# Integrated servo joint for light robot limbs

## Who needs it and why
Builders of legged robots and light arms now match a motor, a reducer, sensors and a drive from several suppliers. They want one rotary joint that bolts between two links and plugs in.

## Performance
- 12 N m rated, 27 N m peak and 97 rpm from 48 V, drawing 170 W at rated output
- Rated torque and speed together, continuously, on a 250 x 250 x 6 mm aluminium plate in air at 25 C
- Holds 4 kg level at 300 mm, the link's own weight included
- Carries a 12 N m tilting moment, and separately 200 N across the moving face
- Turns endlessly
- Knows its output angle at power-up, without a battery
- Play at the output: 20 arc minutes at most

## Size and mass
- At most 62 mm across and 70 mm long
- At most 500 g

## What it must fit
- Both links bolt up at the output end.
- Fixed link: six M3 screws on a 50 mm circle, 44 mm pilot
- Moving link: six M3 screws and three 3 mm dowels on a 22 mm circle, 28 mm pilot
- Cables: XT30 (2+2) plugs carrying 48 V and CAN. Joints are chained, so one cable comes in and one goes on.
- A status light must be visible from outside.

## Surroundings
- Indoor workshops with dust; no washing down
- No lubricant may reach the links.

## Cost and making
- 1,000 a year
- Works cost aim: 450 euros, electronics included
- The maker is a precision machine shop that cuts its own gears. It works in lots of 100 to 200 and has no budget for casting dies.

**Design reasoning**

## What the limb asks of the joint

1. **Load cases.** Holding 4 kg at 0.3 m takes 4 x 9.81 x 0.3 = 11.8 N m. The rated 12 N m barely covers that, so speeding the load up must draw on the 27 N m peak. Rated output is 12 x 10.2 rad/s = 122 W. The 170 W supply figure leaves 48 W for all losses.

2. **Barrel of 56 mm.** The fixed link's M3 threads on a 50 mm circle reach out to 53 mm. A 56 mm barrel leaves 1.5 mm of metal outside them, and there is no reason to use the full 62 mm.

## Getting 27 N m into 70 mm

3. **A small fast motor and 36:1.** A single 6:1 stage at 95% would need 2.1 N m from the motor. That is 5.7 times what a 50 mm motor with a 12 mm stack gives. Even a 56 mm motor, the most that fits in 62 mm, would need a stack of about 55 mm. One planetary stage of 36:1 with a 12-tooth sun would need a 420-tooth ring, 252 mm across at module 0.6. A strain wave gear would fit with less play, but 20 arc minutes doesn't call for it and the cost aim speaks against it. I take two 6:1 planetary stages. The motor's 0.37 N m rated and 0.83 N m peak, times 36 and 90%, give 12.0 and 26.9 N m. Its 3,500 rpm becomes 97 rpm.

4. **One ring gear for both stages.** Each stage has a 12-tooth sun, three 24-tooth planets and the 60-tooth ring at module 0.6, so one broach cuts the ring for both. The second sun carries about 4.7 N m at peak, or 435 N at each planet; the first carries 77 N. Hence planet faces of 8 and 3 mm. Suns and planets are case-hardened 16MnCr5. The ring is 42CrMo4, nitrided so that no quench bends it.

5. **Planet bearings.** At peak each second planet loads its pin with 27 / (3 x 0.0108) = 833 N. A needle cage as long as the gear runs directly in its ground bore. Taken as a cantilever from the output flange, the 5 mm pin sees about 300 MPa, so it is hardened 100Cr6. The first planets load their pins with under 150 N and run on small ball bearings. The second sun has 0.06 mm of play in its pilot bearing, so it can centre itself among its planets.

6. **Rotor bearings inside the motor.** The rear bearing starts 1.5 mm behind the stator core and reaches 2.5 mm into it. The front one starts inside the core and ends just past the coils. Placed outside the coils, the two would add several millimetres of length.

7. **One crossed roller bearing at the output.** Two ball bearings, even using all 70 mm, would stand about 10 mm apart and take 1,200 N each from the 12 N m tilt. A single 30 x 41 x 5 mm crossed roller bearing takes it in 5 mm. A threaded ring clamps each of its races, so no stack of tolerances sets the grip.

8. **Torque to the fixed link.** The ring gear's reaction is about 26 N m. Three 2 mm pins at 21.9 mm radius take 400 N each. They reach 2 mm into the front ring, which carries the fixed link. Less the lead-in and the pin's chamfer, about 1.5 mm bears there. The shear is about 140 MPa, with the press fit and six M2 screws in reserve. ISO 2338 pins are unhardened, so their yield must be checked before release, or hardened ISO 8734 pins taken.

## Knowing the angle without a battery

9. **Two magnets over one board.** One magnet sits on the rotor. The other sits in a 36-tooth wheel driven by a 23-tooth pinion. The numbers share no factor, so the pair of angles repeats only after 36 rotor turns, which is one output turn. An encoder on the output would also see the gears' play, but it needs a second board in front or a tube through suns with a 6 mm root. The cost aim decides for one board.

## Heat, cables and dust

10. **Aluminium path to the link.** The stator is shrunk into a 7075 housing, and heat leaves through the front ring. The nine outer grooves are 0.3 mm deep and add under 5% of surface, so I don't count on them. A soft pad leads the power transistors' heat into the rear cover.

11. **Cables.** Nothing crosses the joint, so nothing twists. Two supply sockets sit side by side for chaining. Each motor phase has two leads and two 5 A contacts for 9.9 A peak; two more leads serve a thermistor. They pass through a silicone sleeve and end in one keyed plug. The status light is an LED on the board. It lies 7.8 mm below the cover's face, where a bare 2 mm hole would show it only from nearly straight behind, so a clear rod in the hole carries the light out.

12. **Keeping dust out and grease in.** A lip seal runs on the output lock ring, and a sealed front rotor bearing closes the motor side. A silicone plug covers the sockets and tears in two, so half can stay over a spare one. The port is 7.8 mm high and the sockets 5.2 mm, which alone would leave 1.3 mm open above and below a socket in use. A silicone collar closes this, at the cost of one more mould. It grips both sockets and the cover pushes it down them, so it meets the cover whatever the board's thickness. The light rod is glued in and fills its hole.

## Making 1,000 a year

- Housing, front ring, cover, bracket and partition: turned aluminium, milled where needed. Casting dies would not pay back at this volume.
- Suns and planets: turned, hobbed, case-hardened, ground on their seats.
- Ring gear: turned and broached, then nitrided outside.
- Output flange, carrier, hub and threaded rings: turned 42CrMo4. Planet cage: turned and milled 7075.
- Encoder gears: hobbed acetal on turned brass hubs.
- Port plug, port collar and lead sleeve: pressed silicone. Thermal pad: die-cut.
- Light rod: cut from 2 mm clear acrylic rod.
- Drive board: six layers, made from FR4.
- Planet pins: 100Cr6, turned, hardened through and ground.
- Bought: motor, bearings, seal, spring, key pins, washers, magnets, connectors, status LED, screws.

## Assembly and service

1. Press in the partition and set the stator's key pin. Heat the housing to 120 C and slide in the stator.
2. Stand three key pins in the front and press the ring gear down them.
3. Lay in the wave spring and lower the rotor on a guide against the magnets' pull.
4. Pass the motor plug through the bracket, seat the bracket and drive four radial screws.
5. Insert the first stage, then the second stage with its front ring, and drive six screws.
6. Press on the encoder pinion, fit its wheel, plug in the motor and screw down the board.
7. Start the port collar on the sockets. Close the cover, with its light rod glued in, so that it pushes the collar home. Calibrate and run in, then push in the port plug.

Two screws open the cover to reach the board. Before it closes again, the port collar is drawn up 1 mm on the sockets. Off the robot, six screws release the second stage.

## Check against the brief

- **Torque and speed:** 12.0 N m, 26.9 N m (27 rounded) and 97 rpm by calculation; to be tested. The 90% is assumed, with nothing to spare; a shortfall calls for a longer motor stack.
- **Supply power:** the gears take 14 of the 48 W left for losses; those of motor and drive must be worked out against the other 34 W. There is no margin; to be tested.
- **Continuous rating on the plate:** winding estimated at 115 C, only 5 below where the current is cut back; to be tested. On a slim 300 x 50 x 10 mm link the estimate is two thirds of the time.
- **4 kg at 300 mm:** 11.8 of 12 N m by calculation; to be tested with the rated torque.
- **12 N m tilt:** estimated static safety 2.9; to be tested. At 27 N m it falls to 1.3, so such links need a second support.
- **200 N across the face:** with its overhang, 200 + 65 = 265 N on the output bearing, against 676 N from the 12 N m tilt; to be tested.
- **Endless turning:** met; no stop and no crossing cable.
- **Angle at power-up:** given by the 23:36 pair; to be tested, since the magnets lie only 11.8 mm apart and each also reaches the other's sensor. Telling 36 turns apart allows 5 degrees of error at the wheel; the stray field's share must be calculated. Neither sensor sees the gears' play.
- **Play:** tooth thinning gives 0.03 / 10.8 = 0.00278 rad, or 9.5 arc minutes, plus a sixth from the first stage. With the planet bearings it is about 14 of the 20 allowed; tooth and raceway tolerances have yet to be added. To be tested.
- **Size:** met, 56 of 62 mm across and 61 of 70 mm long.
- **Mass:** adding up the pieces gives about 444 g, under 500 g; to be weighed.
- **Link faces:** met: six M3 on 50 mm, pilot 44 mm; six M3 and three 3 mm dowel holes on 22 mm, pilot 28 mm.
- **Status light:** fitted. The clear rod runs from 0.4 mm above the LED to 0.2 mm inside the cover's face; how well it shows is to be tested.
- **Cables:** the sockets match the plugs. Two plugs side by side are to be tested, since the sockets stand only 0.6 mm apart.
- **Dust:** to be tested. The light's hole is filled. The port collar's rim meets the cover 0.7 mm outside the port's edge all round, and its windows are 0.2 mm smaller than the sockets, so the 1.3 mm above and below them is closed. How well the collar seals the 0.6 mm between the sockets, and how well half a port plug keeps dust from a spare socket's contacts, is to be tested.
- **Grease:** to be tested.
- **450 euros:** not costed; every piece must be priced before release. The shared ring gear, single board and absence of casting dies serve it.

One danger and one weak place stay open. There is no brake, so a loaded limb swings down when power is cut. A brake on the rotor would draw current to stay open, and the 170 W leave none for it. The manual must therefore demand a brake or balancing spring outside the joint, good for 12 N m, on any limb whose fall could hurt someone. The buyer must still be asked whether that will do. The second sun's tooth flanks are the gearing's weakest place, with an estimated 1,100 MPa at rated torque before uneven load is added. At 27 N m it is 1,650 MPa, above the 1,500 MPa or so that case-hardened flanks endure, so the time allowed at peak must be worked out and the endurance test must watch them.

design.py (build123d, millimetres) builds the pieces and their assembly, and ends with product, the parts list, where each made piece names the folder of its shop programs. Its other words: bodies: what moves as one, the first standing still; joins: how the copies of a body hold; joints: a tree, each at 0 in the pose drawn; flexible: thin and springy; couples: gears, screws, belts and cables; cables: drawn only; order: each copy with the way it comes from, and how far; show: about six seconds of the product at work; stands: false if it is held, hung or bolted down; mounted: what a wall, door or bench holds; part_of: the larger machine; yearly: how many are made in a year; spec: the ratings, loads, sizes and flows of such a product; drives: what moves each axis; tools: tool points with their payload; tolerances: datums, sizes and fits that matter, by piece. Part 1 of 2:

FILE: design.py
"""Integrated servo joint module: frameless motor, two planetary stages (36:1), two encoders and the drive in one barrel."""
from math import acos, cos, degrees, pi, radians, sin, tan

from build123d import *


# Stations (names ending in _AT) are measured along the axis from the rear face. In the module Z runs toward the output,
# Y toward the supply port, and angles go from X to Y. Turned contours are rows of (diameter, z, chamfer).

# ---- Barrel
BARREL_D = 56
COVER_L = 12
RIM_AT = 58
JOINT_AT = 48.5  # the front ring meets the housing at the edge of the last groove
CLOCK = 10
LEAD_IN = 0.3
EDGE = 0.2
LINE_AT, LINE_W, LINE_DEPTH = 14, 0.4, 0.1  # the fine turned line ahead of the cover's seam
GROOVES, GROOVE_AT, GROOVE_PITCH = 9, 22.6, 3.1
GROOVE_BALL, GROOVE_DEPTH = 2.5, 0.3
GROOVE_END = 1.4  # degrees from the line of a radial screw to the centre of a groove's round end
RADIAL_SCREWS, RADIAL_AT, RADIAL_SINK = 4, 17, 0.1
NOTCHES, NOTCH_W, NOTCH_DEPTH, NOTCH_FROM, NOTCH_R = 6, 9, 2.1, 22.5, 2.5
FRONT_SCREW_PCD = 51

# ---- Screws: ISO 4762 (head, height, key) and ISO 10642
M2, M2_5, M3 = 2, 2.5, 3
PITCH = {M2: 0.4, M2_5: 0.45, M3: 0.5}
CLEARANCE = {M2: 2.3, M2_5: 2.8}
CAP_HEAD = {M2: (3.8, 2, 1.5), M2_5: (4.5, 2.5, 2)}
COUNTERSUNK_HEAD, COUNTERSUNK_KEY = 4.48, 1.3
DRILL_POINT = 140

# ---- Rear cover
COVER_CHAMFER = 0.8
COVER_FACE, COVER_PLAY = 1.6, 0.05
COVER_SCREW_R, COVER_CBORE_D, COVER_CBORE = 24.5, 4.5, 2.2
LAMP_X, LAMP_Y, LAMP_D = 15, 4.8, 2
LAMP_SINK, LAMP_L = 0.2, 7.2  # a clear rod fills the hole and ends 0.4 short of the LED on the board
PORT_W, PORT_H, PORT_Y, PORT_R = 28, 7.8, 16.6, 2
WING_W, WING_H, WING_DEPTH = 34, 4.4, 1
LABEL_W, LABEL_H, LABEL_Y, LABEL_DEPTH = 35, 7, -14, 0.15
PILLAR_R, PILLAR_BLEND = 3.2, 3.5
HEAT_BOSS_W, HEAT_BOSS_H, HEAT_BOSS_Y, HEAT_BOSS_AT = 25, 4, -1.4, 6
PAD_T = 2  # squeezed to 1.6 on the MOSFETs
PLUG_SINK, PLUG_T, PLUG_GRIP = 0.3, 1.3, 0.2
PLUG_RIB_W, PLUG_RIB_T, PLUG_RIB_H, BARB = 22, 1, 1.2, 0.4
NAIL_GAP, NAIL_UNDERCUT = 1.5, 0.4  # one wing is short and bevelled underneath, for a fingernail
TEAR_W, TEAR_SKIN = 1, 0.5  # the plug tears in two, so that a half can stay over the spare socket of a chain's last joint
COLLAR_L, COLLAR_FLOOR, COLLAR_GRIP = 3, 1.5, 0.1  # the port collar closes the port around the sockets
COLLAR_ROOM, COLLAR_OUT = 0.7, 1.6  # its rim's inside and outside, beyond the port's edge: the plug's barbs stay clear of it

# ---- Drive board and its sockets
BOARD_D, BOARD_T, BOARD_AT = 51, 1.6, 8.6
BOARD_SCREW_R, BOARD_SCREW_ANGLES, BOARD_HOLE = 23, (40, 140, 220, 320), 2.2
BOARD_NOTCH_R = 3.1
LEAD_NOTCH_W, LEAD_NOTCH_Y = 18, -15.6
SOCKET_X = 6.9
SOCKET_W, SOCKET_H, SOCKET_L, SOCKET_CUT = 13.2, 5.2, 6.8, 1.4  # XT30 (2+2)
LED_W, LED_H, LED_T = 2, 1.25, 0.8
SOCKET_PINS = [(4, 0, 1.8), (-1, 0, 1.8), (-4.6, 1, 0.9), (-4.6, -1, 0.9)]  # x, y, hole: 48 V, return, CAN high, CAN low
MOTOR_SOCKET_Y = -9.5
MOTOR_SOCKET_W, MOTOR_SOCKET_L, MOTOR_SOCKET_H = 20.8, 7.6, 2  # Pico-Lock 2.0, eight ways
MOTOR_PLUG_W, MOTOR_PLUG_L, MOTOR_PLUG_H, MOTOR_PLUG_OUT = 17.4, 6.5, 1.6, 1.5
LEADS, LEAD_PITCH, LEAD_Y, PHASE_LEAD_D, SENSOR_LEAD_D = 8, 2, -17.8, 1.1, 0.8
LEAD_BEND = 3 * PHASE_LEAD_D

# ---- Bracket
BRACKET_D, BRACKET_PLAY = 52.5, 0.03  # H6/g5, finely turned, since the bracket carries a rotor bearing
POST_AT, TALL_POST_AT, POST_R = 7.5, 6, 2.6  # unequal posts: the cover shuts one way round only
BRACKET_RIM_AT = 19.2  # on a shoulder of the housing, 0.3 short of the stator core
SEAT_AT = BOARD_AT + BOARD_T
WEB_AT, WEB_T = 13.9, 1.5
BRACKET_POCKET_D, BRACKET_RIM_ID, BOARD_BOSS_R, BRACKET_BLEND = 48, 46.5, 2.4, 2.2
BRACKET_BOSS_D, BRACKET_HOLE_D = 12, 6.8
WHEEL_BOSS_D, WHEEL_BOSS_AT, WHEEL_LIP_D = 9, 18.3, 5.5
SLOT_W, SLOT_H = 24, 4  # the motor's plug passes through the sleeve in it
SLEEVE_WALL, SLEEVE_FLANGE, SLEEVE_GRIP, SLEEVE_BEAD = 1, 0.8, 0.1, 0.5
POST_THREAD_AT, BOARD_THREAD = 12.8, 4
KEY_SLOT_W = 2.5

# ---- Frameless motor, 12 slots and 14 poles
STATOR_D, STATOR_BORE, STACK_AT, STACK_L = 50, 32, 19.5, 12
STATOR_TEETH, STATOR_TOOTH_W, STATOR_YOKE, STATOR_SHOE, STATOR_SLIT = 12, 3.6, 2, 1, 1.6
COIL_FROM, COIL_TO, COIL_BUILD, STAR_RING_T = 17.3, 21.8, 2.5, 1
POLES, AIR_GAP, MAGNET_T, MAGNET_ARC, ROTOR_BORE = 14, 0.4, 1.6, 22, 25
BOND = 0.03
BEARING_PRESS = 0.005  # k5
STATOR_SHRINK = 0.06  # coated with thermal epoxy, it slides down its key into the housing at 120 C
STATOR_KEY_R, STATOR_KEY_ANGLE, STATOR_KEY_DEPTH = 25.2, 60, 2.6  # behind a tooth
WINDING_GAP, WINDING_ROOM_D = 1, 46.5  # the coils stay 1 from housing, bracket and partition

# ---- Rotor
REAR_BEARING, REAR_BEARING_AT = (4, 9, 4, 5.6), 18  # 684 ZZ, against the shoulder of an H7 seat: bore, outside, width, inner ring
FRONT_BEARING, FRONT_BEARING_AT = (6, 13, 5, 8.2), 29.4  # 686 2RS, sliding in an H7 seat on the wave spring; it keeps the grease from the motor
SMALL_BEARING = (3, 7, 3, 4.3)  # 683 ZZ
SMALL_BOND = 0.02
SMALL_SEAT_D = SMALL_BEARING[1] + SMALL_BOND
SPRING_ID, SPRING_OD, SPRING_T, SPRING_ROOM, SPRING_PRELOAD = 10.6, 12.8, 0.15, 0.5, 0.3
HUB_BORE, HUB_PRESS, HUB_WALL, HUB_COLLAR_D, HUB_COLLAR = 5, 0.03, 1.2, 27, 0.8
HUB_WEB_AT, HUB_WEB, HUB_NOSE_D = 24.5, 2, 7.8
TAIL_D, TAIL_PRESS, TAIL_AT, TAIL_SHOULDER_AT = 3, 0.02, 14.3, 17
PARTITION_AT = STACK_AT + STACK_L + COIL_BUILD + WINDING_GAP  # the back of its web
PARTITION_D, PARTITION_PRESS, PARTITION_WEB, PARTITION_RIM, PARTITION_WALL = 44, 0.02, 0.9, 3.5, 1.1
PARTITION_BOSS_D, PARTITION_HOLE_D, PARTITION_BACK_D, PARTITION_BACK = 16, 10.5, 32, 0.8

# ---- Encoder gears: their two angles repeat together after 36 rotor turns, one turn of the output
ENCODER_MODULE, PINION_TEETH, WHEEL_TEETH, ENCODER_BACKLASH = 0.4, 23, 36, 0.06
ENCODER_AT, ENCODER_FACE = 11.8, 1.8
ENCODER_CENTRES = ENCODER_MODULE * (PINION_TEETH + WHEEL_TEETH) / 2
ENCODER_MAGNET_D, ENCODER_MAGNET_T = 4, 2
MAGNET_SEAT_D = ENCODER_MAGNET_D + 0.06  # bonded
ENCODER_BORE, KNURL_PRESS, ENCODER_HUB_D, WHEEL_BEARING_AT = 5.5, 0.08, 6, 14.8

# ---- Planetary stages
MODULE, PRESSURE_ANGLE, SHIFT, BACKLASH = 0.6, 20, 0.3, 0.015  # every tooth is thinned so: with the planet bearings' play, 14 arc minutes at the output
CASE_DEPTH = 0.2 * MODULE
RACE_CASE_DEPTH = 0.2  # on the second planets, whose bores are raceways
SUN_TEETH, PLANET_TEETH, RING_TEETH, PLANETS = 12, 24, 60, 3
PIN_R = MODULE * (SUN_TEETH + PLANET_TEETH) / 2
STAGE_RATIO = 1 + RING_TEETH / SUN_TEETH
SUN_TIP_D = MODULE * (SUN_TEETH + 2 + 2 * SHIFT)
PLANET_TIP_D = MODULE * (PLANET_TEETH + 2 - 2 * SHIFT)
RING_TIP_D, RING_ROOT_D = 34.9, MODULE * (RING_TEETH + 2.5 - 2 * SHIFT)
RING_D, RING_PRESS = 43, 0.04  # pressed in cold, down three key pins that already stand in the housing
RING_AT, RING_SEAT_AT, RING_END = 36.4, 43.2, 50.6
RING_NECK_D, RING_ROOM_D = 41.2, 41.5
RING_RELIEF_D, RING_RELIEF_AT, RING_RELIEF_W = 37.6, 39.7, 3.4  # a puller grips in it
KEYS, KEY_D, KEY_L, KEY_AT, KEY_R, KEY_PLAY = 3, 2, 6, 44.5, 21.9, 0.04  # retaining compound fills the play
FIRST_FACE, SECOND_FACE = 3, 8
PLANET_BEARING, PLANET_LIP_D = (4, 9, 2.5, 5.6), 7.8  # 684 in each first planet: the open kind (ISO 618/4) is 2.5 wide
PIN_D, NEEDLE_OD, NEEDLE_PLAY = 5, 8, 0.008  # needle cage K 5x8x8 in each second planet: it runs on the h5 pin and in the H5 bore
PLANET_PRESS = 0.01  # N6
PIN_COLLAR_D, SPIGOT_D, SPIGOT_PRESS, SPIGOT_PLAY, SPIGOT_LEAD_IN = 5.2, 3, 0.02, 0.01, 0.15
PIN_PRESS, PIN_DEPTH, PIN_TIP = 0.01, 4, 0.7  # a light press, which leaves the output bearing's seat round
PIN_END_ROOM, RACE_EDGE = 0.08, 0.05  # the pin's shoulder stays clear of the cage, and still centres the thrust washer
REAM_STOCK, REAM_SHORT = 0.2, 0.5
WASHER_OD, WASHER_T, END_PLAY, RUNNING_GAP = 10, 0.2, 0.05, 0.25
FIRST_PLANET_AT = RING_AT
CARRIER_AT = FIRST_PLANET_AT + FIRST_FACE + RUNNING_GAP
CARRIER_T, CARRIER_D = 2, 28
CARRIER_WINDOW_D, CARRIER_WINDOW_R = 6.5, 9.2
SPLINE_D, SPLINE_BORE, SPLINE_PRESS = 7.6, 6.6, 0.02
SUN_GAP = 0.3
SUN_FLOAT = 0.06  # in its pilot bearing, so that the second sun centres itself and shares its load among the planets
CAGE_AT = CARRIER_AT + CARRIER_T + RUNNING_GAP
CAGE_T, CAGE_D, CAGE_BORE, CAGE_POCKET_D = 1.5, 29, 11, 16.2
CAGE_THREAD = 5.6
SECOND_PLANET_AT = CAGE_AT + CAGE_T + WASHER_T + END_PLAY
FLANGE_AT = SECOND_PLANET_AT + SECOND_FACE + END_PLAY + WASHER_T
POCKET_R, POCKET_W, POCKET_ARC, POCKET_DEPTH = 24.6, 3.4, 34, 12  # lightening pockets between the housing's screws
FRONT_THREAD = 5.4

# ---- Output side
OUTPUT_BEARING = (30, 41, 5, 35.5)  # crossed rollers: bore, outside, width, inner ring
SHOULDER_D, SHOULDER_T = 33, 0.8
OUTPUT_BEARING_AT = FLANGE_AT + SHOULDER_T
OUTPUT_BEARING_END = OUTPUT_BEARING_AT + OUTPUT_BEARING[2]
LOCK_D, LIP_D, SEAL_W = 33, 38, 2  # radial shaft seal 33 x 38 x 2: it sits in the front ring's lip and runs on the lock ring
SEAL_PRESS, SEAL_GRIP = 0.1, 0.3
PILOT_D, PILOT_AT = 44, OUTPUT_BEARING_END + SEAL_W
MOUNT_PCD, MOUNT_THREAD = 50, 6  # fixed link: 6 x M3 on 50, pilot 44
LOCK_T, FINE_PITCH = 2.3, 0.5
CLAMP_D, CLAMP_T, CLAMP_THREAD, CLAMP_RELIEF_D, CLAMP_RELIEF_W = 42, 1.9, 1.5, 42.2, 0.8
SPANNER_SLOTS, SPANNER_W, SPANNER_DEPTH, SPANNER_R = 4, 2.5, 0.5, 18.5
LOCK_RELIEF_D, LOCK_RELIEF_W = 29.2, 1
OUTPUT_AT, OUTPUT_PILOT_D = 61, 28
OUTPUT_HOLES, OUTPUT_PCD, OUTPUT_THREAD = 6, 22, 5.5  # moving link: 6 x M3 on 22, three 3 H7 dowel holes on 22, pilot 28 h7
DOWEL_D, DOWEL_DEPTH = 3, 3.7
OUTPUT_BORE_D, OUTPUT_BORE_DEPTH = 13, 4
CAGE_CBORE_D, CAGE_CBORE = 4.8, 3.7

UP = (Align.CENTER, Align.CENTER, Align.MIN)


def polar(radius, angle):
    return radius * cos(radians(angle)), radius * sin(radians(angle))


def contours(outside, bore):
    """Outside and bore of a turned piece as (diameter, z), with the chamfers cut in."""
    loop = outside + bore[::-1]
    cut = []
    for i, (d, z, *chamfer) in enumerate(loop):
        corner = Vector(d / 2, z)
        ways = [(Vector(n[0] / 2, n[1]) - corner).normalized() for n in (loop[i - 1], loop[(i + 1) % len(loop)])]
        ends = [corner + way * chamfer[0] for way in ways] if chamfer else [corner]
        cut.append([(round(2 * end.X, 4), round(end.Y, 4)) for end in ends])
    return sum(cut[: len(outside)], []), sum(cut[len(outside):], [])[::-1]


def half_section(outside, bore):
    """The sketch that is revolved about Z to give a turned piece."""
    outside, bore = contours(outside, bore)
    with BuildSketch(Plane.XZ, mode=Mode.PRIVATE) as section:
        Polygon(*[(d / 2, z) for d, z in outside + bore[::-1]], align=None)
    return section.sketch


def tapped_hole(d, depth):
    """A blind thread along Z from 0, with the tap drill's run-on and point."""
    core, drilled = d - PITCH[d], depth + 2 * PITCH[d]
    point = core / 2 / tan(radians(DRILL_POINT / 2))
    with BuildPart(mode=Mode.PRIVATE) as hole:
        revolve(half_section([(d, 0), (d, depth), (core, depth), (core, drilled), (0, drilled + point)], [(0, 0)]), Axis.Z)
    return hole.part


def reamed_hole(d, depth):
    """A blind H7 hole along Z from 0, with a lead-in; the reamer stops short of its flat floor."""
    core, reamed = d - REAM_STOCK, depth - REAM_SHORT
    with BuildPart(mode=Mode.PRIVATE) as hole:
        revolve(half_section([(d + 2 * EDGE, 0), (d, EDGE), (d, reamed), (core, reamed), (core, depth)], [(0, 0), (0, depth)]), Axis.Z)
    return hole.part


def flank(module, teeth, shift, thinning, root_d, tip_d):
    """(radius, half angle) up one flank of an involute tooth."""
    alpha, pitch_r = radians(PRESSURE_ANGLE), module * teeth / 2
    base_r = pitch_r * cos(alpha)
    at_base = (module * (pi / 2 + 2 * shift * tan(alpha)) - thinning) / (2 * pitch_r) + tan(alpha) - alpha
    start = max(root_d / 2, base_r)
    radii = [start + (tip_d / 2 - start) * f for f in (0, 0.1, 0.3, 0.6, 1)]
    return [(r, degrees(at_base - tan(acos(base_r / r)) + acos(base_r / r))) for r in radii]


def gear_outline(module, teeth, shift, thinning, root_d=None, tip_d=None):
    """An involute gear with a tooth on X."""
    root_d = root_d or module * (teeth - 2.5 + 2 * shift)
    tip_d = tip_d or module * (teeth + 2 + 2 * shift)
    side, step = flank(module, teeth, shift, thinning, root_d, tip_d), 360 / teeth
    foot_r, foot = side[0]
    with BuildSketch(mode=Mode.PRIVATE) as gear:
        with BuildLine():
            for a in (i * step for i in range(teeth)):
                for hand in (-1, 1):
                    Spline(*[polar(r, a + hand * half) for r, half in side])
                    if foot_r > root_d / 2:
                        Line(polar(root_d / 2, a + hand * foot), polar(foot_r, a + hand * foot))
                ThreePointArc(*[polar(tip_d / 2, a + hand * side[-1][1]) for hand in (-1, 0, 1)])
                ThreePointArc(*[polar(root_d / 2, a + turn) for turn in (foot, step / 2, step - foot)])
        make_face()
    return gear.sketch


def lobed_outline(d, lobes, blend):
    """A round pocket into which the lobes (radius from the axis, angle, own radius) stand from the wall."""
    with BuildSketch(mode=Mode.PRIVATE) as pocket:
        Circle(d / 2)
        for distance, angle, radius in lobes:
            with PolarLocations(distance, 1, angle):
                Circle(radius, mode=Mode.SUBTRACT)
        fillet(pocket.vertices(), blend)
    return pocket.sketch


# ---------------------------------------------------------------- Housing: z = 0 at its rear face
HOUSING_L = JOINT_AT - COVER_L
STATOR_SEAT_D = STATOR_D - STATOR_SHRINK
PARTITION_END = PARTITION_AT + PARTITION_RIM
LINE_FROM = LINE_AT - LINE_W / 2 - COVER_L
HOUSING = (
    [(BARREL_D, 0, EDGE), (BARREL_D, HOUSING_L)],
    [(BRACKET_D, 0, LEAD_IN), (BRACKET_D, BRACKET_RIM_AT - COVER_L),
     (STATOR_SEAT_D, BRACKET_RIM_AT - COVER_L, LEAD_IN), (STATOR_SEAT_D, STACK_AT + STACK_L - COVER_L),
     (WINDING_ROOM_D, STACK_AT + STACK_L - COVER_L), (WINDING_ROOM_D, PARTITION_AT - COVER_L),
     (PARTITION_D, PARTITION_AT - COVER_L, LEAD_IN), (PARTITION_D, PARTITION_END - COVER_L),
     (RING_ROOM_D, PARTITION_END - COVER_L), (RING_ROOM_D, RING_SEAT_AT - COVER_L),
     (RING_D, RING_SEAT_AT - COVER_L), (RING_D, HOUSING_L, LEAD_IN)])
STATOR_KEY_AT = BRACKET_RIM_AT + STATOR_KEY_DEPTH - KEY_L
GROOVE_PATH_R = BARREL_D / 2 - GROOVE_DEPTH + GROOVE_BALL / 2


def groove_cutter():
    """One round-ended arc of a cooling groove, between the lines of two radial screws."""
    arc = 360 / RADIAL_SCREWS - 2 * GROOVE_END
    with BuildPart(mode=Mode.PRIVATE) as cutter:
        with BuildSketch(Plane.XZ.rotated((0, 0, GROOVE_END))):
            with Locations((GROOVE_PATH_R, 0)):
                Circle(GROOVE_BALL / 2)
        revolve(axis=Axis.Z, revolution_arc=arc)
        for angle, way in ((GROOVE_END, 90), (GROOVE_END + arc, -90)):
            with Locations(Rot(0, 0, angle) * Pos(GROOVE_PATH_R, 0, 0) * Rot(way, 0, 0)):
                Sphere(GROOVE_BALL / 2, arc_size1=0, align=UP)
    return cutter.part


def housing_pocket():
    with BuildLine():
        arc = CenterArc((0, 0), POCKET_R, (360 / NOTCHES - POCKET_ARC) / 2, POCKET_ARC)
    with BuildSketch(mode=Mode.PRIVATE) as pocket:
        SlotArc(arc, POCKET_W)
    return pocket.sketch


def make_housing():
    groove, pocket, thread = groove_cutter(), housing_pocket(), tapped_hole(M2, FRONT_THREAD)
    with BuildPart() as housing:
        revolve(half_section(*HOUSING), Axis.Z)
        with BuildSketch(Plane.XY.offset(LINE_FROM)):
            Circle(BARREL_D / 2 + 1)
            Circle(BARREL_D / 2 - LINE_DEPTH, mode=Mode.SUBTRACT)
        extrude(amount=LINE_W, mode=Mode.SUBTRACT)
        with Locations(*[(0, 0, GROOVE_AT - COVER_L + i * GROOVE_PITCH) for i in range(GROOVES)]), PolarLocations(0, RADIAL_SCREWS):
            add(groove, mode=Mode.SUBTRACT)
        with PolarLocations(BARREL_D / 2, RADIAL_SCREWS), Locations(Pos(0, 0, RADIAL_AT - COVER_L) * Rot(0, 90, 0)):
            CounterSinkHole(CLEARANCE[M2] / 2, COUNTERSUNK_HEAD / 2 + RADIAL_SINK, BARREL_D - BRACKET_D, 90)
        with PolarLocations(FRONT_SCREW_PCD / 2, NOTCHES), Locations(Pos(0, 0, HOUSING_L) * Rot(180, 0, 0)):
            add(thread, mode=Mode.SUBTRACT)
        with BuildSketch(Plane.XY.offset(HOUSING_L)):
            with PolarLocations(0, NOTCHES):
                add(pocket)
        extrude(amount=-POCKET_DEPTH, mode=Mode.SUBTRACT)
        with Locations((0, 0, KEY_AT - COVER_L)), PolarLocations(KEY_R, KEYS):
            Cylinder(KEY_D / 2, KEY_L, align=UP, mode=Mode.SUBTRACT)
        with Locations((*polar(STATOR_KEY_R, STATOR_KEY_ANGLE), STATOR_KEY_AT - COVER_L)):
            Cylinder(KEY_D / 2, KEY_L, align=UP, mode=Mode.SUBTRACT)
    return housing.part


# ---------------------------------------------------------------- Rear cover: z = 0 at its outer face
COVER_BORE = BRACKET_D + COVER_PLAY
COVER_HOLLOW_D = 2 * (COVER_SCREW_R - PILLAR_R) - 1
COVER = (
    [(BARREL_D, 0, COVER_CHAMFER), (BARREL_D, COVER_L, EDGE)],
    [(0, 0), (0, HEAT_BOSS_AT), (COVER_HOLLOW_D, HEAT_BOSS_AT), (COVER_HOLLOW_D, POST_AT), (COVER_BORE, POST_AT), (COVER_BORE, COVER_L, LEAD_IN)])
WING_Y = PORT_Y + (PORT_H - WING_H) / 2


def cover_pocket():
    return lobed_outline(BRACKET_D - 2 * EDGE, [(COVER_SCREW_R, angle, PILLAR_R) for angle in (0, 180)], PILLAR_BLEND)


def tall_post_room():
    """It takes one pillar down to the tall post, and leaves the other standing."""
    return lobed_outline(COVER_BORE, [(COVER_SCREW_R, 180, PILLAR_R)], PILLAR_BLEND)


def make_rear_cover():
    with BuildPart() as cover:
        revolve(half_section(*COVER), Axis.Z)
        with BuildSketch(Plane.XY.offset(COVER_FACE)):
            add(cover_pocket())
            with Locations((0, HEAT_BOSS_Y)):
                RectangleRounded(HEAT_BOSS_W, HEAT_BOSS_H, 1, mode=Mode.SUBTRACT)
        extrude(amount=POST_AT - COVER_FACE, mode=Mode.SUBTRACT)
        with BuildSketch(Plane.XY.offset(TALL_POST_AT)):
            add(tall_post_room())
        extrude(amount=POST_AT - TALL_POST_AT, mode=Mode.SUBTRACT)
        with BuildSketch():
            with Locations((0, PORT_Y)):
                RectangleRounded(PORT_W, PORT_H, PORT_R)
            with Locations((LAMP_X, LAMP_Y)):
                Circle(LAMP_D / 2 + BOND)
        extrude(amount=COVER_FACE, mode=Mode.SUBTRACT)
        with BuildSketch():
            with Locations((0, WING_Y)):
                RectangleRounded(WING_W, WING_H, PORT_R)
        extrude(amount=WING_DEPTH, mode=Mode.SUBTRACT)
        with BuildSketch():
            with Locations((0, LABEL_Y)):
                SlotOverall(LABEL_W, LABEL_H)
        extrude(amount=LABEL_DEPTH, mode=Mode.SUBTRACT)
        with PolarLocations(COVER_SCREW_R, 2), Locations(Rot(180, 0, 0)):
            CounterBoreHole(CLEARANCE[M2] / 2, COVER_CBORE_D / 2, COVER_CBORE, POST_AT)
    return cover.part


def make_port_plug():
    """Dust plug over the sockets, with two barbs behind the cover's wall; z = 0 at its outer face."""
    wing_t, wing_root, wing_tip = WING_DEPTH - PLUG_SINK, -PORT_W / 2 - PLUG_GRIP, -WING_W / 2 + EDGE + NAIL_GAP
    with BuildPart() as plug:
        with BuildSketch():
            RectangleRounded(PORT_W + 2 * PLUG_GRIP, PORT_H + 2 * PLUG_GRIP, PORT_R + PLUG_GRIP)
        extrude(amount=PLUG_T)
        with BuildSketch():
            with Locations((NAIL_GAP / 2, WING_Y - PORT_Y)):
                RectangleRounded(WING_W - 2 * EDGE - NAIL_GAP, WING_H - 2 * EDGE, PORT_R - EDGE)
        extrude(amount=wing_t)
        with BuildSketch(Plane.XZ):
            Polygon((wing_tip, wing_t - NAIL_UNDERCUT), (wing_root, wing_t), (wing_tip, wing_t), align=None)
        extrude(amount=PORT_H, both=True, mode=Mode.SUBTRACT)
        with BuildSketch(Plane.XY.offset(PLUG_T)):
            Rectangle(PLUG_RIB_W, PORT_H + 2 * BARB)
            Rectangle(PLUG_RIB_W, PORT_H - 2 * PLUG_RIB_T, mode=Mode.SUBTRACT)
        extrude(amount=PLUG_RIB_H)
        tips = plug.edges().filter_by(Axis.X).group_by(Axis.Z)[-1].sort_by(Axis.Y)
        chamfer([tips[0], tips[-1]], 2 * BARB)
        with Locations((0, 0, TEAR_SKIN)):
            Box(TEAR_W, 2 * PORT_H, PLUG_T + PLUG_RIB_H, align=UP, mode=Mode.SUBTRACT)
    return plug.part


def make_thermal_pad():
    with BuildPart() as pad:
        with BuildSketch():
            RectangleRounded(HEAT_BOSS_W, HEAT_BOSS_H, 1)
        extrude(amount=PAD_T)
    return pad.part


def make_light_rod():
    """Glued into the cover, it leads the status light out; z = 0 at its outer end."""
    with BuildPart() as rod:
        Cylinder(LAMP_D / 2, LAMP_L, align=UP)
    return rod.part


def make_port_collar():
    """It grips both supply sockets, and its rim meets the cover's inner face; z = 0 under its floor, and it faces the rear."""
    with BuildSketch(mode=Mode.PRIVATE) as window:
        Rectangle(SOCKET_W - 2 * COLLAR_GRIP, SOCKET_H - 2 * COLLAR_GRIP)
        chamfer(window.vertices().group_by(Axis.X)[-1], SOCKET_CUT)
    with BuildPart() as collar:
        with BuildSketch():
            RectangleRounded(PORT_W + 2 * COLLAR_OUT, PORT_H + 2 * COLLAR_OUT, PORT_R + COLLAR_OUT)
        extrude(amount=COLLAR_L)
        with BuildSketch(Plane.XY.offset(COLLAR_FLOOR)):
            RectangleRounded(PORT_W + 2 * COLLAR_ROOM, PORT_H + 2 * COLLAR_ROOM, PORT_R + COLLAR_ROOM)
        extrude(amount=COLLAR_L - COLLAR_FLOOR, mode=Mode.SUBTRACT)
        with BuildSketch():
            with Locations((SOCKET_X, 0), (-SOCKET_X, 0)):
                add(window.sketch)
        extrude(amount=COLLAR_FLOOR, mode=Mode.SUBTRACT)
    return collar.part


# ---------------------------------------------------------------- Front ring: z = 0 where it meets the housing
REGISTER_D = RING_D + RING_PRESS + 0.03  # finely bored, it slides onto the ring gear
CLAMP_AT = OUTPUT_BEARING_AT - CLAMP_T
CLAMP_FROM = CLAMP_AT - JOINT_AT
CLAMP_RELIEF_FROM = CLAMP_FROM + CLAMP_THREAD
CLAMP_RELIEF_END = CLAMP_RELIEF_FROM + CLAMP_RELIEF_W
REGISTER = [(REGISTER_D, 0, LEAD_IN), (REGISTER_D, CLAMP_FROM)]
BEARING_SEAT = [(OUTPUT_BEARING[1], CLAMP_RELIEF_END, EDGE), (OUTPUT_BEARING[1], OUTPUT_BEARING_END - JOINT_AT),
                (LIP_D, OUTPUT_BEARING_END - JOINT_AT), (LIP_D, PILOT_AT - JOINT_AT, LEAD_IN)]
FRONT_RING = (
    [(BARREL_D, 0), (BARREL_D, RIM_AT - JOINT_AT, LEAD_IN), (PILOT_D, RIM_AT - JOINT_AT), (PILOT_D, PILOT_AT - JOINT_AT, LEAD_IN)],
    [*REGISTER, (CLAMP_D, CLAMP_FROM), (CLAMP_D, CLAMP_RELIEF_FROM), (CLAMP_RELIEF_D, CLAMP_RELIEF_FROM), (CLAMP_RELIEF_D, CLAMP_RELIEF_END), *BEARING_SEAT])


def make_front_ring():
    thread = tapped_hole(M3, MOUNT_THREAD)
    with BuildPart() as ring:
        revolve(half_section(*FRONT_RING), Axis.Z)
        with BuildSketch(Plane.XY.offset(RIM_AT - JOINT_AT)):
            with PolarLocations(NOTCH_FROM + NOTCH_W / 2, NOTCHES):
                RectangleRounded(NOTCH_W, NOTCH_W, NOTCH_R)
        extrude(amount=-NOTCH_DEPTH, mode=Mode.SUBTRACT)
        with PolarLocations(FRONT_SCREW_PCD / 2, NOTCHES):
            Hole(CLEARANCE[M2] / 2)
        with PolarLocations(MOUNT_PCD / 2, NOTCHES, 180 / NOTCHES), Locations(Pos(0, 0, RIM_AT - JOINT_AT) * Rot(180, 0, 0)):
            add(thread, mode=Mode.SUBTRACT)
        with PolarLocations(KEY_R, KEYS), Locations(Rot(180, 0, 0)):
            CounterSinkHole((KEY_D + KEY_PLAY) / 2, KEY_D / 2 + LEAD_IN, CLAMP_FROM, 90)
    return ring.part


# ---------------------------------------------------------------- Bracket: z = 0 on top of its tall post
KEY_SLOT_AT = STATOR_KEY_AT - EDGE
POST_TOPS = (TALL_POST_AT, POST_AT)
BRACKET_END = REAR_BEARING_AT + REAR_BEARING[2]
BRACKET = (
    [(BRACKET_D - BRACKET_PLAY, 0, LEAD_IN), (BRACKET_D - BRACKET_PLAY, BRACKET_RIM_AT - TALL_POST_AT, LEAD_IN),
     (BRACKET_BOSS_D, BRACKET_RIM_AT - TALL_POST_AT), (BRACKET_BOSS_D, BRACKET_END - TALL_POST_AT, EDGE)],
    [(BRACKET_HOLE_D, 0), (BRACKET_HOLE_D, REAR_BEARING_AT - TALL_POST_AT), (REAR_BEARING[1], REAR_BEARING_AT - TALL_POST_AT), (REAR_BEARING[1], BRACKET_END - TALL_POST_AT, LEAD_IN)])


def bracket_pocket():
    lobes = [(COVER_SCREW_R, angle, POST_R) for angle in (0, 180)] + [(BOARD_SCREW_R, angle, BOARD_BOSS_R) for angle in BOARD_SCREW_ANGLES]
    return lobed_outline(BRACKET_POCKET_D, lobes, BRACKET_BLEND)


def bracket_posts():
    with BuildSketch(mode=Mode.PRIVATE) as posts:
        with PolarLocations(COVER_SCREW_R + POST_R, 2):
            SlotCenterToCenter(2 * POST_R, 2 * POST_R)
    return posts.sketch


def bracket_island():
    """The bosses of the rotor's and the encoder wheel's bearings, joined by a rib."""
    with BuildSketch(mode=Mode.PRIVATE) as island:
        Circle(BRACKET_BOSS_D / 2)
        with Locations((ENCODER_CENTRES / 2, 0)):
            SlotCenterToCenter(ENCODER_CENTRES, WHEEL_BOSS_D)
        fillet([v for v in island.vertices() if 0 < v.X < BRACKET_BOSS_D / 2], 2 * BRACKET_BLEND)
    return island.sketch


def key_slot():
    """It slides over the stator's key, so that the sleeve comes to lie over the leads."""
    with BuildSketch(mode=Mode.PRIVATE) as slot:
        with PolarLocations(STATOR_KEY_R + KEY_SLOT_W / 2 + EDGE, 1, STATOR_KEY_ANGLE):
            SlotCenterToCenter(KEY_SLOT_W, KEY_SLOT_W)
    return slot.sketch


def make_bracket():
    post_threads, board_thread = [tapped_hole(M2, POST_THREAD_AT - top) for top in POST_TOPS], tapped_hole(M2, BOARD_THREAD)
    with BuildPart() as bracket:
        revolve(half_section(*BRACKET), Axis.Z)
        with BuildSketch():
            Circle(BARREL_D / 2)
            add(bracket_posts(), mode=Mode.SUBTRACT)
        extrude(amount=SEAT_AT - TALL_POST_AT, mode=Mode.SUBTRACT)
        with BuildSketch():
            with Locations((-COVER_SCREW_R, 0)):
                Circle(2 * POST_R)
        extrude(amount=POST_AT - TALL_POST_AT, mode=Mode.SUBTRACT)
        extrude(bracket_pocket(), WEB_AT - TALL_POST_AT, dir=(0, 0, 1), mode=Mode.SUBTRACT)
        with BuildSketch(Plane.XY.offset(WHEEL_BOSS_AT - TALL_POST_AT)):
            Circle(BRACKET_RIM_ID / 2)
            Circle(BRACKET_BOSS_D / 2, mode=Mode.SUBTRACT)
        extrude(amount=BRACKET_RIM_AT - WHEEL_BOSS_AT, mode=Mode.SUBTRACT)
        with BuildSketch(Plane.XY.offset(WEB_AT + WEB_T - TALL_POST_AT)):
            Circle(BRACKET_RIM_ID / 2)
            add(bracket_island(), mode=Mode.SUBTRACT)
        extrude(amount=WHEEL_BOSS_AT - WEB_AT - WEB_T, mode=Mode.SUBTRACT)
        with BuildSketch(Plane.XY.offset(WEB_AT - TALL_POST_AT)):
            with Locations((0, LEAD_Y)):
                SlotOverall(SLOT_W, SLOT_H)
        extrude(amount=WEB_T, mode=Mode.SUBTRACT)
        with Locations(Pos(ENCODER_CENTRES, 0, WEB_AT - TALL_POST_AT) * Rot(180, 0, 0)):
            CounterBoreHole(WHEEL_LIP_D / 2, SMALL_SEAT_D / 2, WHEEL_BEARING_AT + SMALL_BEARING[2] - WEB_AT)
            CounterSinkHole(WHEEL_LIP_D / 2, SMALL_SEAT_D / 2 + LEAD_IN, WEB_T, 90)
        with BuildSketch(Plane.XY.offset(KEY_SLOT_AT - TALL_POST_AT)):
            add(key_slot())
        extrude(amount=KEY_L, mode=Mode.SUBTRACT)
        for x, top, thread in zip((COVER_SCREW_R, -COVER_SCREW_R), POST_TOPS, post_threads):
            with Locations((x, 0, top - TALL_POST_AT)):
                add(thread, mode=Mode.SUBTRACT)
        with Locations(*[(*polar(BOARD_SCREW_R, angle), SEAT_AT - TALL_POST_AT) for angle in BOARD_SCREW_ANGLES]):
            add(board_thread, mode=Mode.SUBTRACT)
        with PolarLocations(BRACKET_D / 2, RADIAL_SCREWS), Locations(Pos(0, 0, RADIAL_AT - TALL_POST_AT) * Rot(0, 90, 0)):
            Hole(M2 / 2, (BRACKET_D - BRACKET_RIM_ID) / 2 + 1)
    return bracket.part


def make_lead_sleeve():
    """A grommet in the bracket's slot, held by its flange and a bead; z = 0 under the flange."""
    with BuildPart() as sleeve:
        with BuildSketch():
            SlotOverall(SLOT_W + 2 * SLEEVE_GRIP, SLOT_H + 2 * SLEEVE_GRIP)
        extrude(amount=WEB_T)
        with BuildSketch(Plane.XY.offset(WEB_T)):
            SlotOverall(SLOT_W + 2 * BARB, SLOT_H + 2 * BARB)
        extrude(amount=SLEEVE_BEAD)
        chamfer(sleeve.edges().group_by(Axis.Z)[-1], BARB)
        with BuildSketch():
            SlotOverall(SLOT_W + 2 * SLEEVE_FLANGE, SLOT_H + 2 * SLEEVE_FLANGE)
        extrude(amount=-SLEEVE_FLANGE)
        with BuildSketch():
            SlotOverall(SLOT_W - 2 * SLEEVE_WALL, SLOT_H - 2 * SLEEVE_WALL)
        extrude(amount=2 * WEB_T, both=True, mode=Mode.SUBTRACT)
    return sleeve.part


# ---------------------------------------------------------------- Partition: z = 0 at the end of its boss
PARTITION_L, PARTITION_FROM = PARTITION_END - FRONT_BEARING_AT, PARTITION_AT - FRONT_BEARING_AT
SPRING_AT = FRONT_BEARING_AT + FRONT_BEARING[2]
PARTITION_CUP_D, PARTITION_FLOOR = PARTITION_D - 2 * PARTITION_WALL, PARTITION_FROM + PARTITION_WEB
PARTITION = (
    [(PARTITION_BOSS_D, 0, LEAD_IN), (PARTITION_BOSS_D, PARTITION_FROM - PARTITION_BACK, 0.8),
     (PARTITION_BACK_D, PARTITION_FROM - PARTITION_BACK), (PARTITION_BACK_D, PARTITION_FROM),
     (PARTITION_D + PARTITION_PRESS, PARTITION_FROM), (PARTITION_D + PARTITION_PRESS, PARTITION_L, LEAD_IN)],
    [(FRONT_BEARING[1], 0, LEAD_IN), (FRONT_BEARING[1], FRONT_BEARING[2] + SPRING_ROOM), (PARTITION_HOLE_D, FRONT_BEARING[2] + SPRING_ROOM),
     (PARTITION_HOLE_D, PARTITION_FLOOR), (PARTITION_CUP_D, PARTITION_FLOOR), (PARTITION_CUP_D, PARTITION_L)])


def make_partition():
    with BuildPart() as partition:
        revolve(half_section(*PARTITION), Axis.Z)
    return partition.part


# ---------------------------------------------------------------- Rotor hub: z = 0 behind its collar
HUB_AT = STACK_AT - HUB_COLLAR
ROTOR_HUB = (
    [(HUB_COLLAR_D, 0, EDGE), (HUB_COLLAR_D, HUB_COLLAR), (ROTOR_BORE - BOND, HUB_COLLAR), (ROTOR_BORE - BOND, HUB_WEB_AT + HUB_WEB - HUB_AT, LEAD_IN),
     (HUB_NOSE_D, HUB_WEB_AT + HUB_WEB - HUB_AT, 1), (HUB_NOSE_D, FRONT_BEARING_AT - HUB_AT)],
    [(ROTOR_BORE - 2 * HUB_WALL, 0, EDGE), (ROTOR_BORE - 2 * HUB_WALL, HUB_WEB_AT - HUB_AT), (HUB_BORE, HUB_WEB_AT - HUB_AT), (HUB_BORE, FRONT_BEARING_AT - HUB_AT, LEAD_IN)])


def make_rotor_hub():
    with BuildPart() as hub:
        revolve(half_section(*ROTOR_HUB), Axis.Z)
    return hub.part


# ---------------------------------------------------------------- Sun shaft: z = 0 at its tail
SUN_FROM = FRONT_BEARING_AT + FRONT_BEARING[2] - TAIL_AT
SUN_SHAFT_L = CARRIER_AT - SUN_GAP - TAIL_AT
REAR_JOURNAL_D, FRONT_JOURNAL_D = REAR_BEARING[0] + BEARING_PRESS, FRONT_BEARING[0] + BEARING_PRESS
SUN_SHAFT = (
    [(TAIL_D + TAIL_PRESS, 0, LEAD_IN), (TAIL_D + TAIL_PRESS, TAIL_SHOULDER_AT - TAIL_AT),
     (REAR_JOURNAL_D, TAIL_SHOULDER_AT - TAIL_AT, 0.1), (REAR_JOURNAL_D, BRACKET_END - TAIL_AT),
     (HUB_BORE + HUB_PRESS, BRACKET_END - TAIL_AT, EDGE), (HUB_BORE + HUB_PRESS, FRONT_BEARING_AT - TAIL_AT),
     (FRONT_JOURNAL_D, FRONT_BEARING_AT - TAIL_AT, EDGE), (FRONT_JOURNAL_D, SUN_FROM),
     (SUN_TIP_D, SUN_FROM, 0.5), (SUN_TIP_D, SUN_SHAFT_L, EDGE)],
    [(0, 0), (0, SUN_SHAFT_L)])


def tooth_gaps(module, teeth, shift, thinning, start):
    """What the hob takes from a blank, as a sketch at z = start."""
    over_d = module * (teeth + 2.1 + 2 * shift)
    outline = gear_outline(module, teeth, shift, thinning, tip_d=over_d)
    with BuildSketch(Plane.XY.offset(start), mode=Mode.PRIVATE) as gaps:
        Circle(over_d / 2 + module)
        add(outline, mode=Mode.SUBTRACT)
    return gaps.sketch


def make_sun_shaft():
    with BuildPart() as shaft:
        revolve(half_section(*SUN_SHAFT), Axis.Z)
        extrude(tooth_gaps(MODULE, SUN_TEETH, SHIFT, BACKLASH, SUN_FROM), SUN_SHAFT_L - SUN_FROM, dir=(0, 0, 1), mode=Mode.SUBTRACT)
    return shaft.part


# ---------------------------------------------------------------- Second sun: its rear teeth, turned down, are the spline; z = 0 there
SECOND_SUN_TEETH_L = FLANGE_AT - WASHER_T - CARRIER_AT
SECOND_SUN_L = FLANGE_AT + SMALL_BEARING[2] - CARRIER_AT
SUN_PILOT_D = SMALL_BEARING[0] - SUN_FLOAT
SECOND_SUN = (
    [(SPLINE_D + SPLINE_PRESS, 0, LEAD_IN), (SPLINE_D + SPLINE_PRESS, CARRIER_T), (SUN_TIP_D, CARRIER_T), (SUN_TIP_D, SECOND_SUN_TEETH_L, LEAD_IN),
     (SMALL_BEARING[3] - 0.1, SECOND_SUN_TEETH_L), (SMALL_BEARING[3] - 0.1, FLANGE_AT - CARRIER_AT),
     (SUN_PILOT_D, FLANGE_AT - CARRIER_AT), (SUN_PILOT_D, SECOND_SUN_L, LEAD_IN)],
    [(0, 0), (0, SECOND_SUN_L)])


def make_second_sun():
    with BuildPart() as sun:
        revolve(half_section(*SECOND_SUN), Axis.Z)
        extrude(tooth_gaps(MODULE, SUN_TEETH, SHIFT, BACKLASH, 0), SECOND_SUN_TEETH_L, dir=(0, 0, 1), mode=Mode.SUBTRACT)
    return sun.part


# ---------------------------------------------------------------- Planets: a ball bearing is pressed into each first one, needles run in each second
FIRST_BORE, SECOND_BORE = PLANET_BEARING[1] - PLANET_PRESS, NEEDLE_OD
FIRST_PLANET = (
    [(PLANET_TIP_D, 0, EDGE), (PLANET_TIP_D, FIRST_FACE, EDGE)],
    [(FIRST_BORE, 0, EDGE), (FIRST_BORE, PLANET_BEARING[2]), (PLANET_LIP_D, PLANET_BEARING[2]), (PLANET_LIP_D, FIRST_FACE)])
SECOND_PLANET = ([(PLANET_TIP_D, 0, EDGE), (PLANET_TIP_D, SECOND_FACE, EDGE)], [(SECOND_BORE, 0, EDGE), (SECOND_BORE, SECOND_FACE, EDGE)])


def planet(blank, face):
    with BuildPart() as gear:
        revolve(half_section(*blank), Axis.Z)
        extrude(tooth_gaps(MODULE, PLANET_TEETH, -SHIFT, BACKLASH, 0), face, dir=(0, 0, 1), mode=Mode.SUBTRACT)
    return gear.part


def make_first_planet():
    return planet(FIRST_PLANET, FIRST_FACE)


def make_second_planet():
    return planet(SECOND_PLANET, SECOND_FACE)


# ---------------------------------------------------------------- Ring gear of both stages: z = 0 at its rear end
RING_L, RING_SEAT_FROM, RING_RELIEF_FROM = RING_END - RING_AT, RING_SEAT_AT - RING_AT, RING_RELIEF_AT - RING_AT
RING_GEAR = (
    [(RING_NECK_D, 0, LEAD_IN), (RING_NECK_D, RING_SEAT_FROM), (RING_D + RING_PRESS, RING_SEAT_FROM, LEAD_IN), (RING_D + RING_PRESS, RING_L, LEAD_IN)],
    [(RING_TIP_D, 0, EDGE), (RING_TIP_D, RING_RELIEF_FROM), (RING_RELIEF_D, RING_RELIEF_FROM), (RING_RELIEF_D, RING_RELIEF_FROM + RING_RELIEF_W),
     (RING_TIP_D, RING_RELIEF_FROM + RING_RELIEF_W), (RING_TIP_D, RING_L, LEAD_IN)])


def ring_broach():
    """The section of the broach: its teeth are the ring's gaps."""
    return gear_outline(MODULE, RING_TEETH, -SHIFT, -BACKLASH, RING_TIP_D - EDGE, RING_ROOT_D).rotate(Axis.Z, 180 / RING_TEETH)


def make_ring_gear():
    with BuildPart() as ring:
        revolve(half_section(*RING_GEAR), Axis.Z)
        extrude(ring_broach(), RING_L, dir=(0, 0, 1), mode=Mode.SUBTRACT)
        with PolarLocations(KEY_R, KEYS):
            Hole((KEY_D + KEY_PLAY) / 2)
    return ring.part


# ---------------------------------------------------------------- First carrier: z = 0 on the planets' side
CARRIER = ([(CARRIER_D, 0, EDGE), (CARRIER_D, CARRIER_T, EDGE)], [(SPLINE_BORE, 0), (SPLINE_BORE, CARRIER_T, LEAD_IN)])


def spline_broach():
    return gear_outline(MODULE, SUN_TEETH, SHIFT, BACKLASH, SPLINE_BORE - EDGE, SPLINE_D)


def make_first_carrier():
    with BuildPart() as carrier:
        revolve(half_section(*CARRIER), Axis.Z)
        extrude(spline_broach(), CARRIER_T, dir=(0, 0, 1), mode=Mode.SUBTRACT)
        with PolarLocations(PIN_R, PLANETS), Locations(Rot(180, 0, 0)):
            CounterSinkHole(SPIGOT_D / 2, SPIGOT_D / 2 + SPIGOT_LEAD_IN, CARRIER_T, 90)
        with PolarLocations(CARRIER_WINDOW_R, PLANETS, 180 / PLANETS):
            Hole(CARRIER_WINDOW_D / 2)
    return carrier.part


# ---------------------------------------------------------------- First pin: its collar lies between planet bearing and carrier; z = 0 at the bearing's end
COLLAR_END = CARRIER_AT - FIRST_PLANET_AT
FIRST_PIN = (
    [(PLANET_BEARING[0] + BEARING_PRESS, 0, EDGE), (PLANET_BEARING[0] + BEARING_PRESS, PLANET_BEARING[2]), (PIN_COLLAR_D, PLANET_BEARING[2]), (PIN_COLLAR_D, COLLAR_END),
     (SPIGOT_D + SPIGOT_PRESS, COLLAR_END), (SPIGOT_D + SPIGOT_PRESS, COLLAR_END + CARRIER_T, EDGE)],
    [(0, 0), (0, COLLAR_END + CARRIER_T)])


def make_first_pin():
    with BuildPart() as body:
        revolve(half_section(*FIRST_PIN), Axis.Z)
    return body.part


# ---------------------------------------------------------------- Second pin: shut in between the floor of its hole and the cage; z = 0 at its spigot
SECOND_PIN_AT = CAGE_AT + EDGE
RACE_FROM, RACE_END, SECOND_PIN_L = CAGE_AT + CAGE_T + PIN_END_ROOM - SECOND_PIN_AT, FLANGE_AT - SECOND_PIN_AT, FLANGE_AT + PIN_DEPTH - SECOND_PIN_AT
SECOND_PIN = (
    [(SPIGOT_D - SPIGOT_PLAY, 0, EDGE), (SPIGOT_D - SPIGOT_PLAY, RACE_FROM), (PIN_D, RACE_FROM, RACE_EDGE), (PIN_D, RACE_END),
     (PIN_D + PIN_PRESS, RACE_END), (PIN_D + PIN_PRESS, SECOND_PIN_L, PIN_TIP)],
    [(0, 0), (0, SECOND_PIN_L)])


def make_second_pin():
    with BuildPart() as body:
        revolve(half_section(*SECOND_PIN), Axis.Z)
    return body.part


# ---------------------------------------------------------------- Planet cage: back plate and posts of the second carrier; z = 0 at its back
CAGE_L = FLANGE_AT - CAGE_AT
CAGE = ([(CAGE_D, 0, EDGE), (CAGE_D, CAGE_L, EDGE)], [(CAGE_BORE, 0, LEAD_IN), (CAGE_BORE, CAGE_L)])

def make_planet_cage():
    thread = tapped_hole(M2_5, CAGE_THREAD)
    with BuildPart() as cage:
        revolve(half_section(*CAGE), Axis.Z)
        with Locations((0, 0, CAGE_T)), PolarLocations(PIN_R, PLANETS):
            Cylinder(CAGE_POCKET_D / 2, CAGE_L, align=UP, mode=Mode.SUBTRACT)
            CounterSinkHole(SPIGOT_D / 2, SPIGOT_D / 2 + SPIGOT_LEAD_IN, CAGE_T, 90)
        with PolarLocations(PIN_R, PLANETS, 180 / PLANETS), Locations(Pos(0, 0, CAGE_L) * Rot(180, 0, 0)):
            add(thread, mode=Mode.SUBTRACT)
    return cage.part


# ---------------------------------------------------------------- Output flange: z = 0 on the planets' side
FLANGE_L = OUTPUT_AT - FLANGE_AT
LOCK_FROM = OUTPUT_BEARING_END - FLANGE_AT
LOCK_RELIEF_END = LOCK_FROM + EDGE
PILOT_RELIEF_D, PILOT_RELIEF = 5.5, 0.5
FLANGE = (
    [(SHOULDER_D, 0), (SHOULDER_D, SHOULDER_T), (OUTPUT_BEARING[0], SHOULDER_T), (OUTPUT_BEARING[0], LOCK_RELIEF_END - LOCK_RELIEF_W),
     (LOCK_RELIEF_D, LOCK_RELIEF_END - LOCK_RELIEF_W), (LOCK_RELIEF_D, LOCK_RELIEF_END), (OUTPUT_BEARING[0], LOCK_RELIEF_END),
     (OUTPUT_BEARING[0], LOCK_FROM + LOCK_T, LEAD_IN), (OUTPUT_PILOT_D, LOCK_FROM + LOCK_T), (OUTPUT_PILOT_D, FLANGE_L, LEAD_IN)],
    [(SMALL_SEAT_D, 0, LEAD_IN), (SMALL_SEAT_D, SMALL_BEARING[2]), (PILOT_RELIEF_D, SMALL_BEARING[2]), (PILOT_RELIEF_D, SMALL_BEARING[2] + PILOT_RELIEF),
     (0, SMALL_BEARING[2] + PILOT_RELIEF), (0, FLANGE_L - OUTPUT_BORE_DEPTH), (OUTPUT_BORE_D, FLANGE_L - OUTPUT_BORE_DEPTH), (OUTPUT_BORE_D, FLANGE_L, LEAD_IN)])


def make_output_flange():
    thread, pin_hole, dowel_hole = tapped_hole(M3, OUTPUT_THREAD), reamed_hole(PIN_D, PIN_DEPTH), reamed_hole(DOWEL_D, DOWEL_DEPTH)
    with BuildPart() as flange:
        revolve(half_section(*FLANGE), Axis.Z)
        with PolarLocations(PIN_R, PLANETS):
            add(pin_hole, mode=Mode.SUBTRACT)
        with Locations((0, 0, FLANGE_L)):
            with PolarLocations(OUTPUT_PCD / 2, PLANETS), Locations(Rot(180, 0, 0)):
                add(dowel_hole, mode=Mode.SUBTRACT)
            with PolarLocations(PIN_R, PLANETS, 180 / PLANETS):
                CounterBoreHole(CLEARANCE[M2_5] / 2, CAGE_CBORE_D / 2, CAGE_CBORE)
            with PolarLocations(OUTPUT_PCD / 2, OUTPUT_HOLES, 180 / OUTPUT_HOLES), Locations(Rot(180, 0, 0)):
                add(thread, mode=Mode.SUBTRACT)
    return flange.part


# ---------------------------------------------------------------- Lock ring, M30 x 0.5, and clamp ring, M42 x 0.5: each is screwed against
# one ring of the output bearing, whatever its width; z = 0 there
LOCK_RING = ([(LOCK_D, 0), (LOCK_D, LOCK_T, LEAD_IN)], [(OUTPUT_BEARING[0], 0), (OUTPUT_BEARING[0], LOCK_T)])
CLAMP_RING = ([(CLAMP_D, 0, LEAD_IN), (CLAMP_D, CLAMP_T, LEAD_IN)], [(LIP_D, 0), (LIP_D, CLAMP_T)])


def make_lock_ring():
    """Its spanner slots lie outside the seal's track."""
    with BuildPart() as ring:
        revolve(half_section(*LOCK_RING), Axis.Z)
        with Locations((0, 0, LOCK_T - SPANNER_DEPTH)), PolarLocations(0, SPANNER_SLOTS):
            Box(LOCK_D, SPANNER_W, SPANNER_DEPTH, align=(Align.MIN, Align.CENTER, Align.MIN), mode=Mode.SUBTRACT)
    return ring.part


def make_clamp_ring():
    """A pin spanner grips the notches in its bore."""
    with BuildPart() as ring:
        revolve(half_section(*CLAMP_RING), Axis.Z)
        with PolarLocations(SPANNER_R, SPANNER_SLOTS, 180 / SPANNER_SLOTS):
            Hole(SPANNER_W / 2)
    return ring.part


# ---------------------------------------------------------------- Encoder gears and their hubs: z = 0 at the magnet's face
KNURL_D = ENCODER_BORE + KNURL_PRESS
KNURLED_HEAD = [(KNURL_D, 0, EDGE), (KNURL_D, ENCODER_FACE), (ENCODER_HUB_D, ENCODER_FACE)]  # of both brass hubs: the acetal gear's seat
MAGNET_SEAT = [(MAGNET_SEAT_D, 0, EDGE), (MAGNET_SEAT_D, ENCODER_MAGNET_T)]
PINION_HUB_L = TAIL_SHOULDER_AT - ENCODER_AT
PINION_HUB = (
    [*KNURLED_HEAD, (ENCODER_HUB_D, PINION_HUB_L, EDGE)],
    [*MAGNET_SEAT, (TAIL_D, ENCODER_MAGNET_T), (TAIL_D, PINION_HUB_L, EDGE)])
STUB_D, STUB_FROM = SMALL_BEARING[0] - SMALL_BOND, WHEEL_BEARING_AT - ENCODER_AT
SPINDLE_L = STUB_FROM + SMALL_BEARING[2]
SPINDLE = (
    [*KNURLED_HEAD, (ENCODER_HUB_D, STUB_FROM, 0.9), (STUB_D, STUB_FROM), (STUB_D, SPINDLE_L, LEAD_IN)],
    [*MAGNET_SEAT, (0, ENCODER_MAGNET_T), (0, SPINDLE_L)])


def make_pinion_hub():
    with BuildPart() as hub:
        revolve(half_section(*PINION_HUB), Axis.Z)
    return hub.part


def make_wheel_spindle():
    with BuildPart() as spindle:
        revolve(half_section(*SPINDLE), Axis.Z)
    return spindle.part


def encoder_blank(teeth):
    tip_d = ENCODER_MODULE * (teeth + 2)
    return [(tip_d, 0), (tip_d, ENCODER_FACE, EDGE)], [(ENCODER_BORE, 0), (ENCODER_BORE, ENCODER_FACE)]


def encoder_gear(teeth):
    with BuildPart() as gear:
        revolve(half_section(*encoder_blank(teeth)), Axis.Z)
        extrude(tooth_gaps(ENCODER_MODULE, teeth, 0, ENCODER_BACKLASH, 0), ENCODER_FACE, dir=(0, 0, 1), mode=Mode.SUBTRACT)
    return gear.part


def make_encoder_pinion():
    return encoder_gear(PINION_TEETH)


def make_encoder_wheel():
    return encoder_gear(WHEEL_TEETH)


# ---------------------------------------------------------------- Drive board: it faces the rear, so its X is the module's -X
def board_outline():
    with BuildSketch(mode=Mode.PRIVATE) as outline:
        Circle(BOARD_D / 2)
        with PolarLocations(COVER_SCREW_R + BOARD_NOTCH_R, 2):
            SlotCenterToCenter(2 * BOARD_NOTCH_R, 2 * BOARD_NOTCH_R, mode=Mode.SUBTRACT)
        with Locations((0, LEAD_NOTCH_Y)):
            RectangleRounded(LEAD_NOTCH_W, BOARD_D, 1, align=(Align.CENTER, Align.MAX), mode=Mode.SUBTRACT)
    return outline.sketch
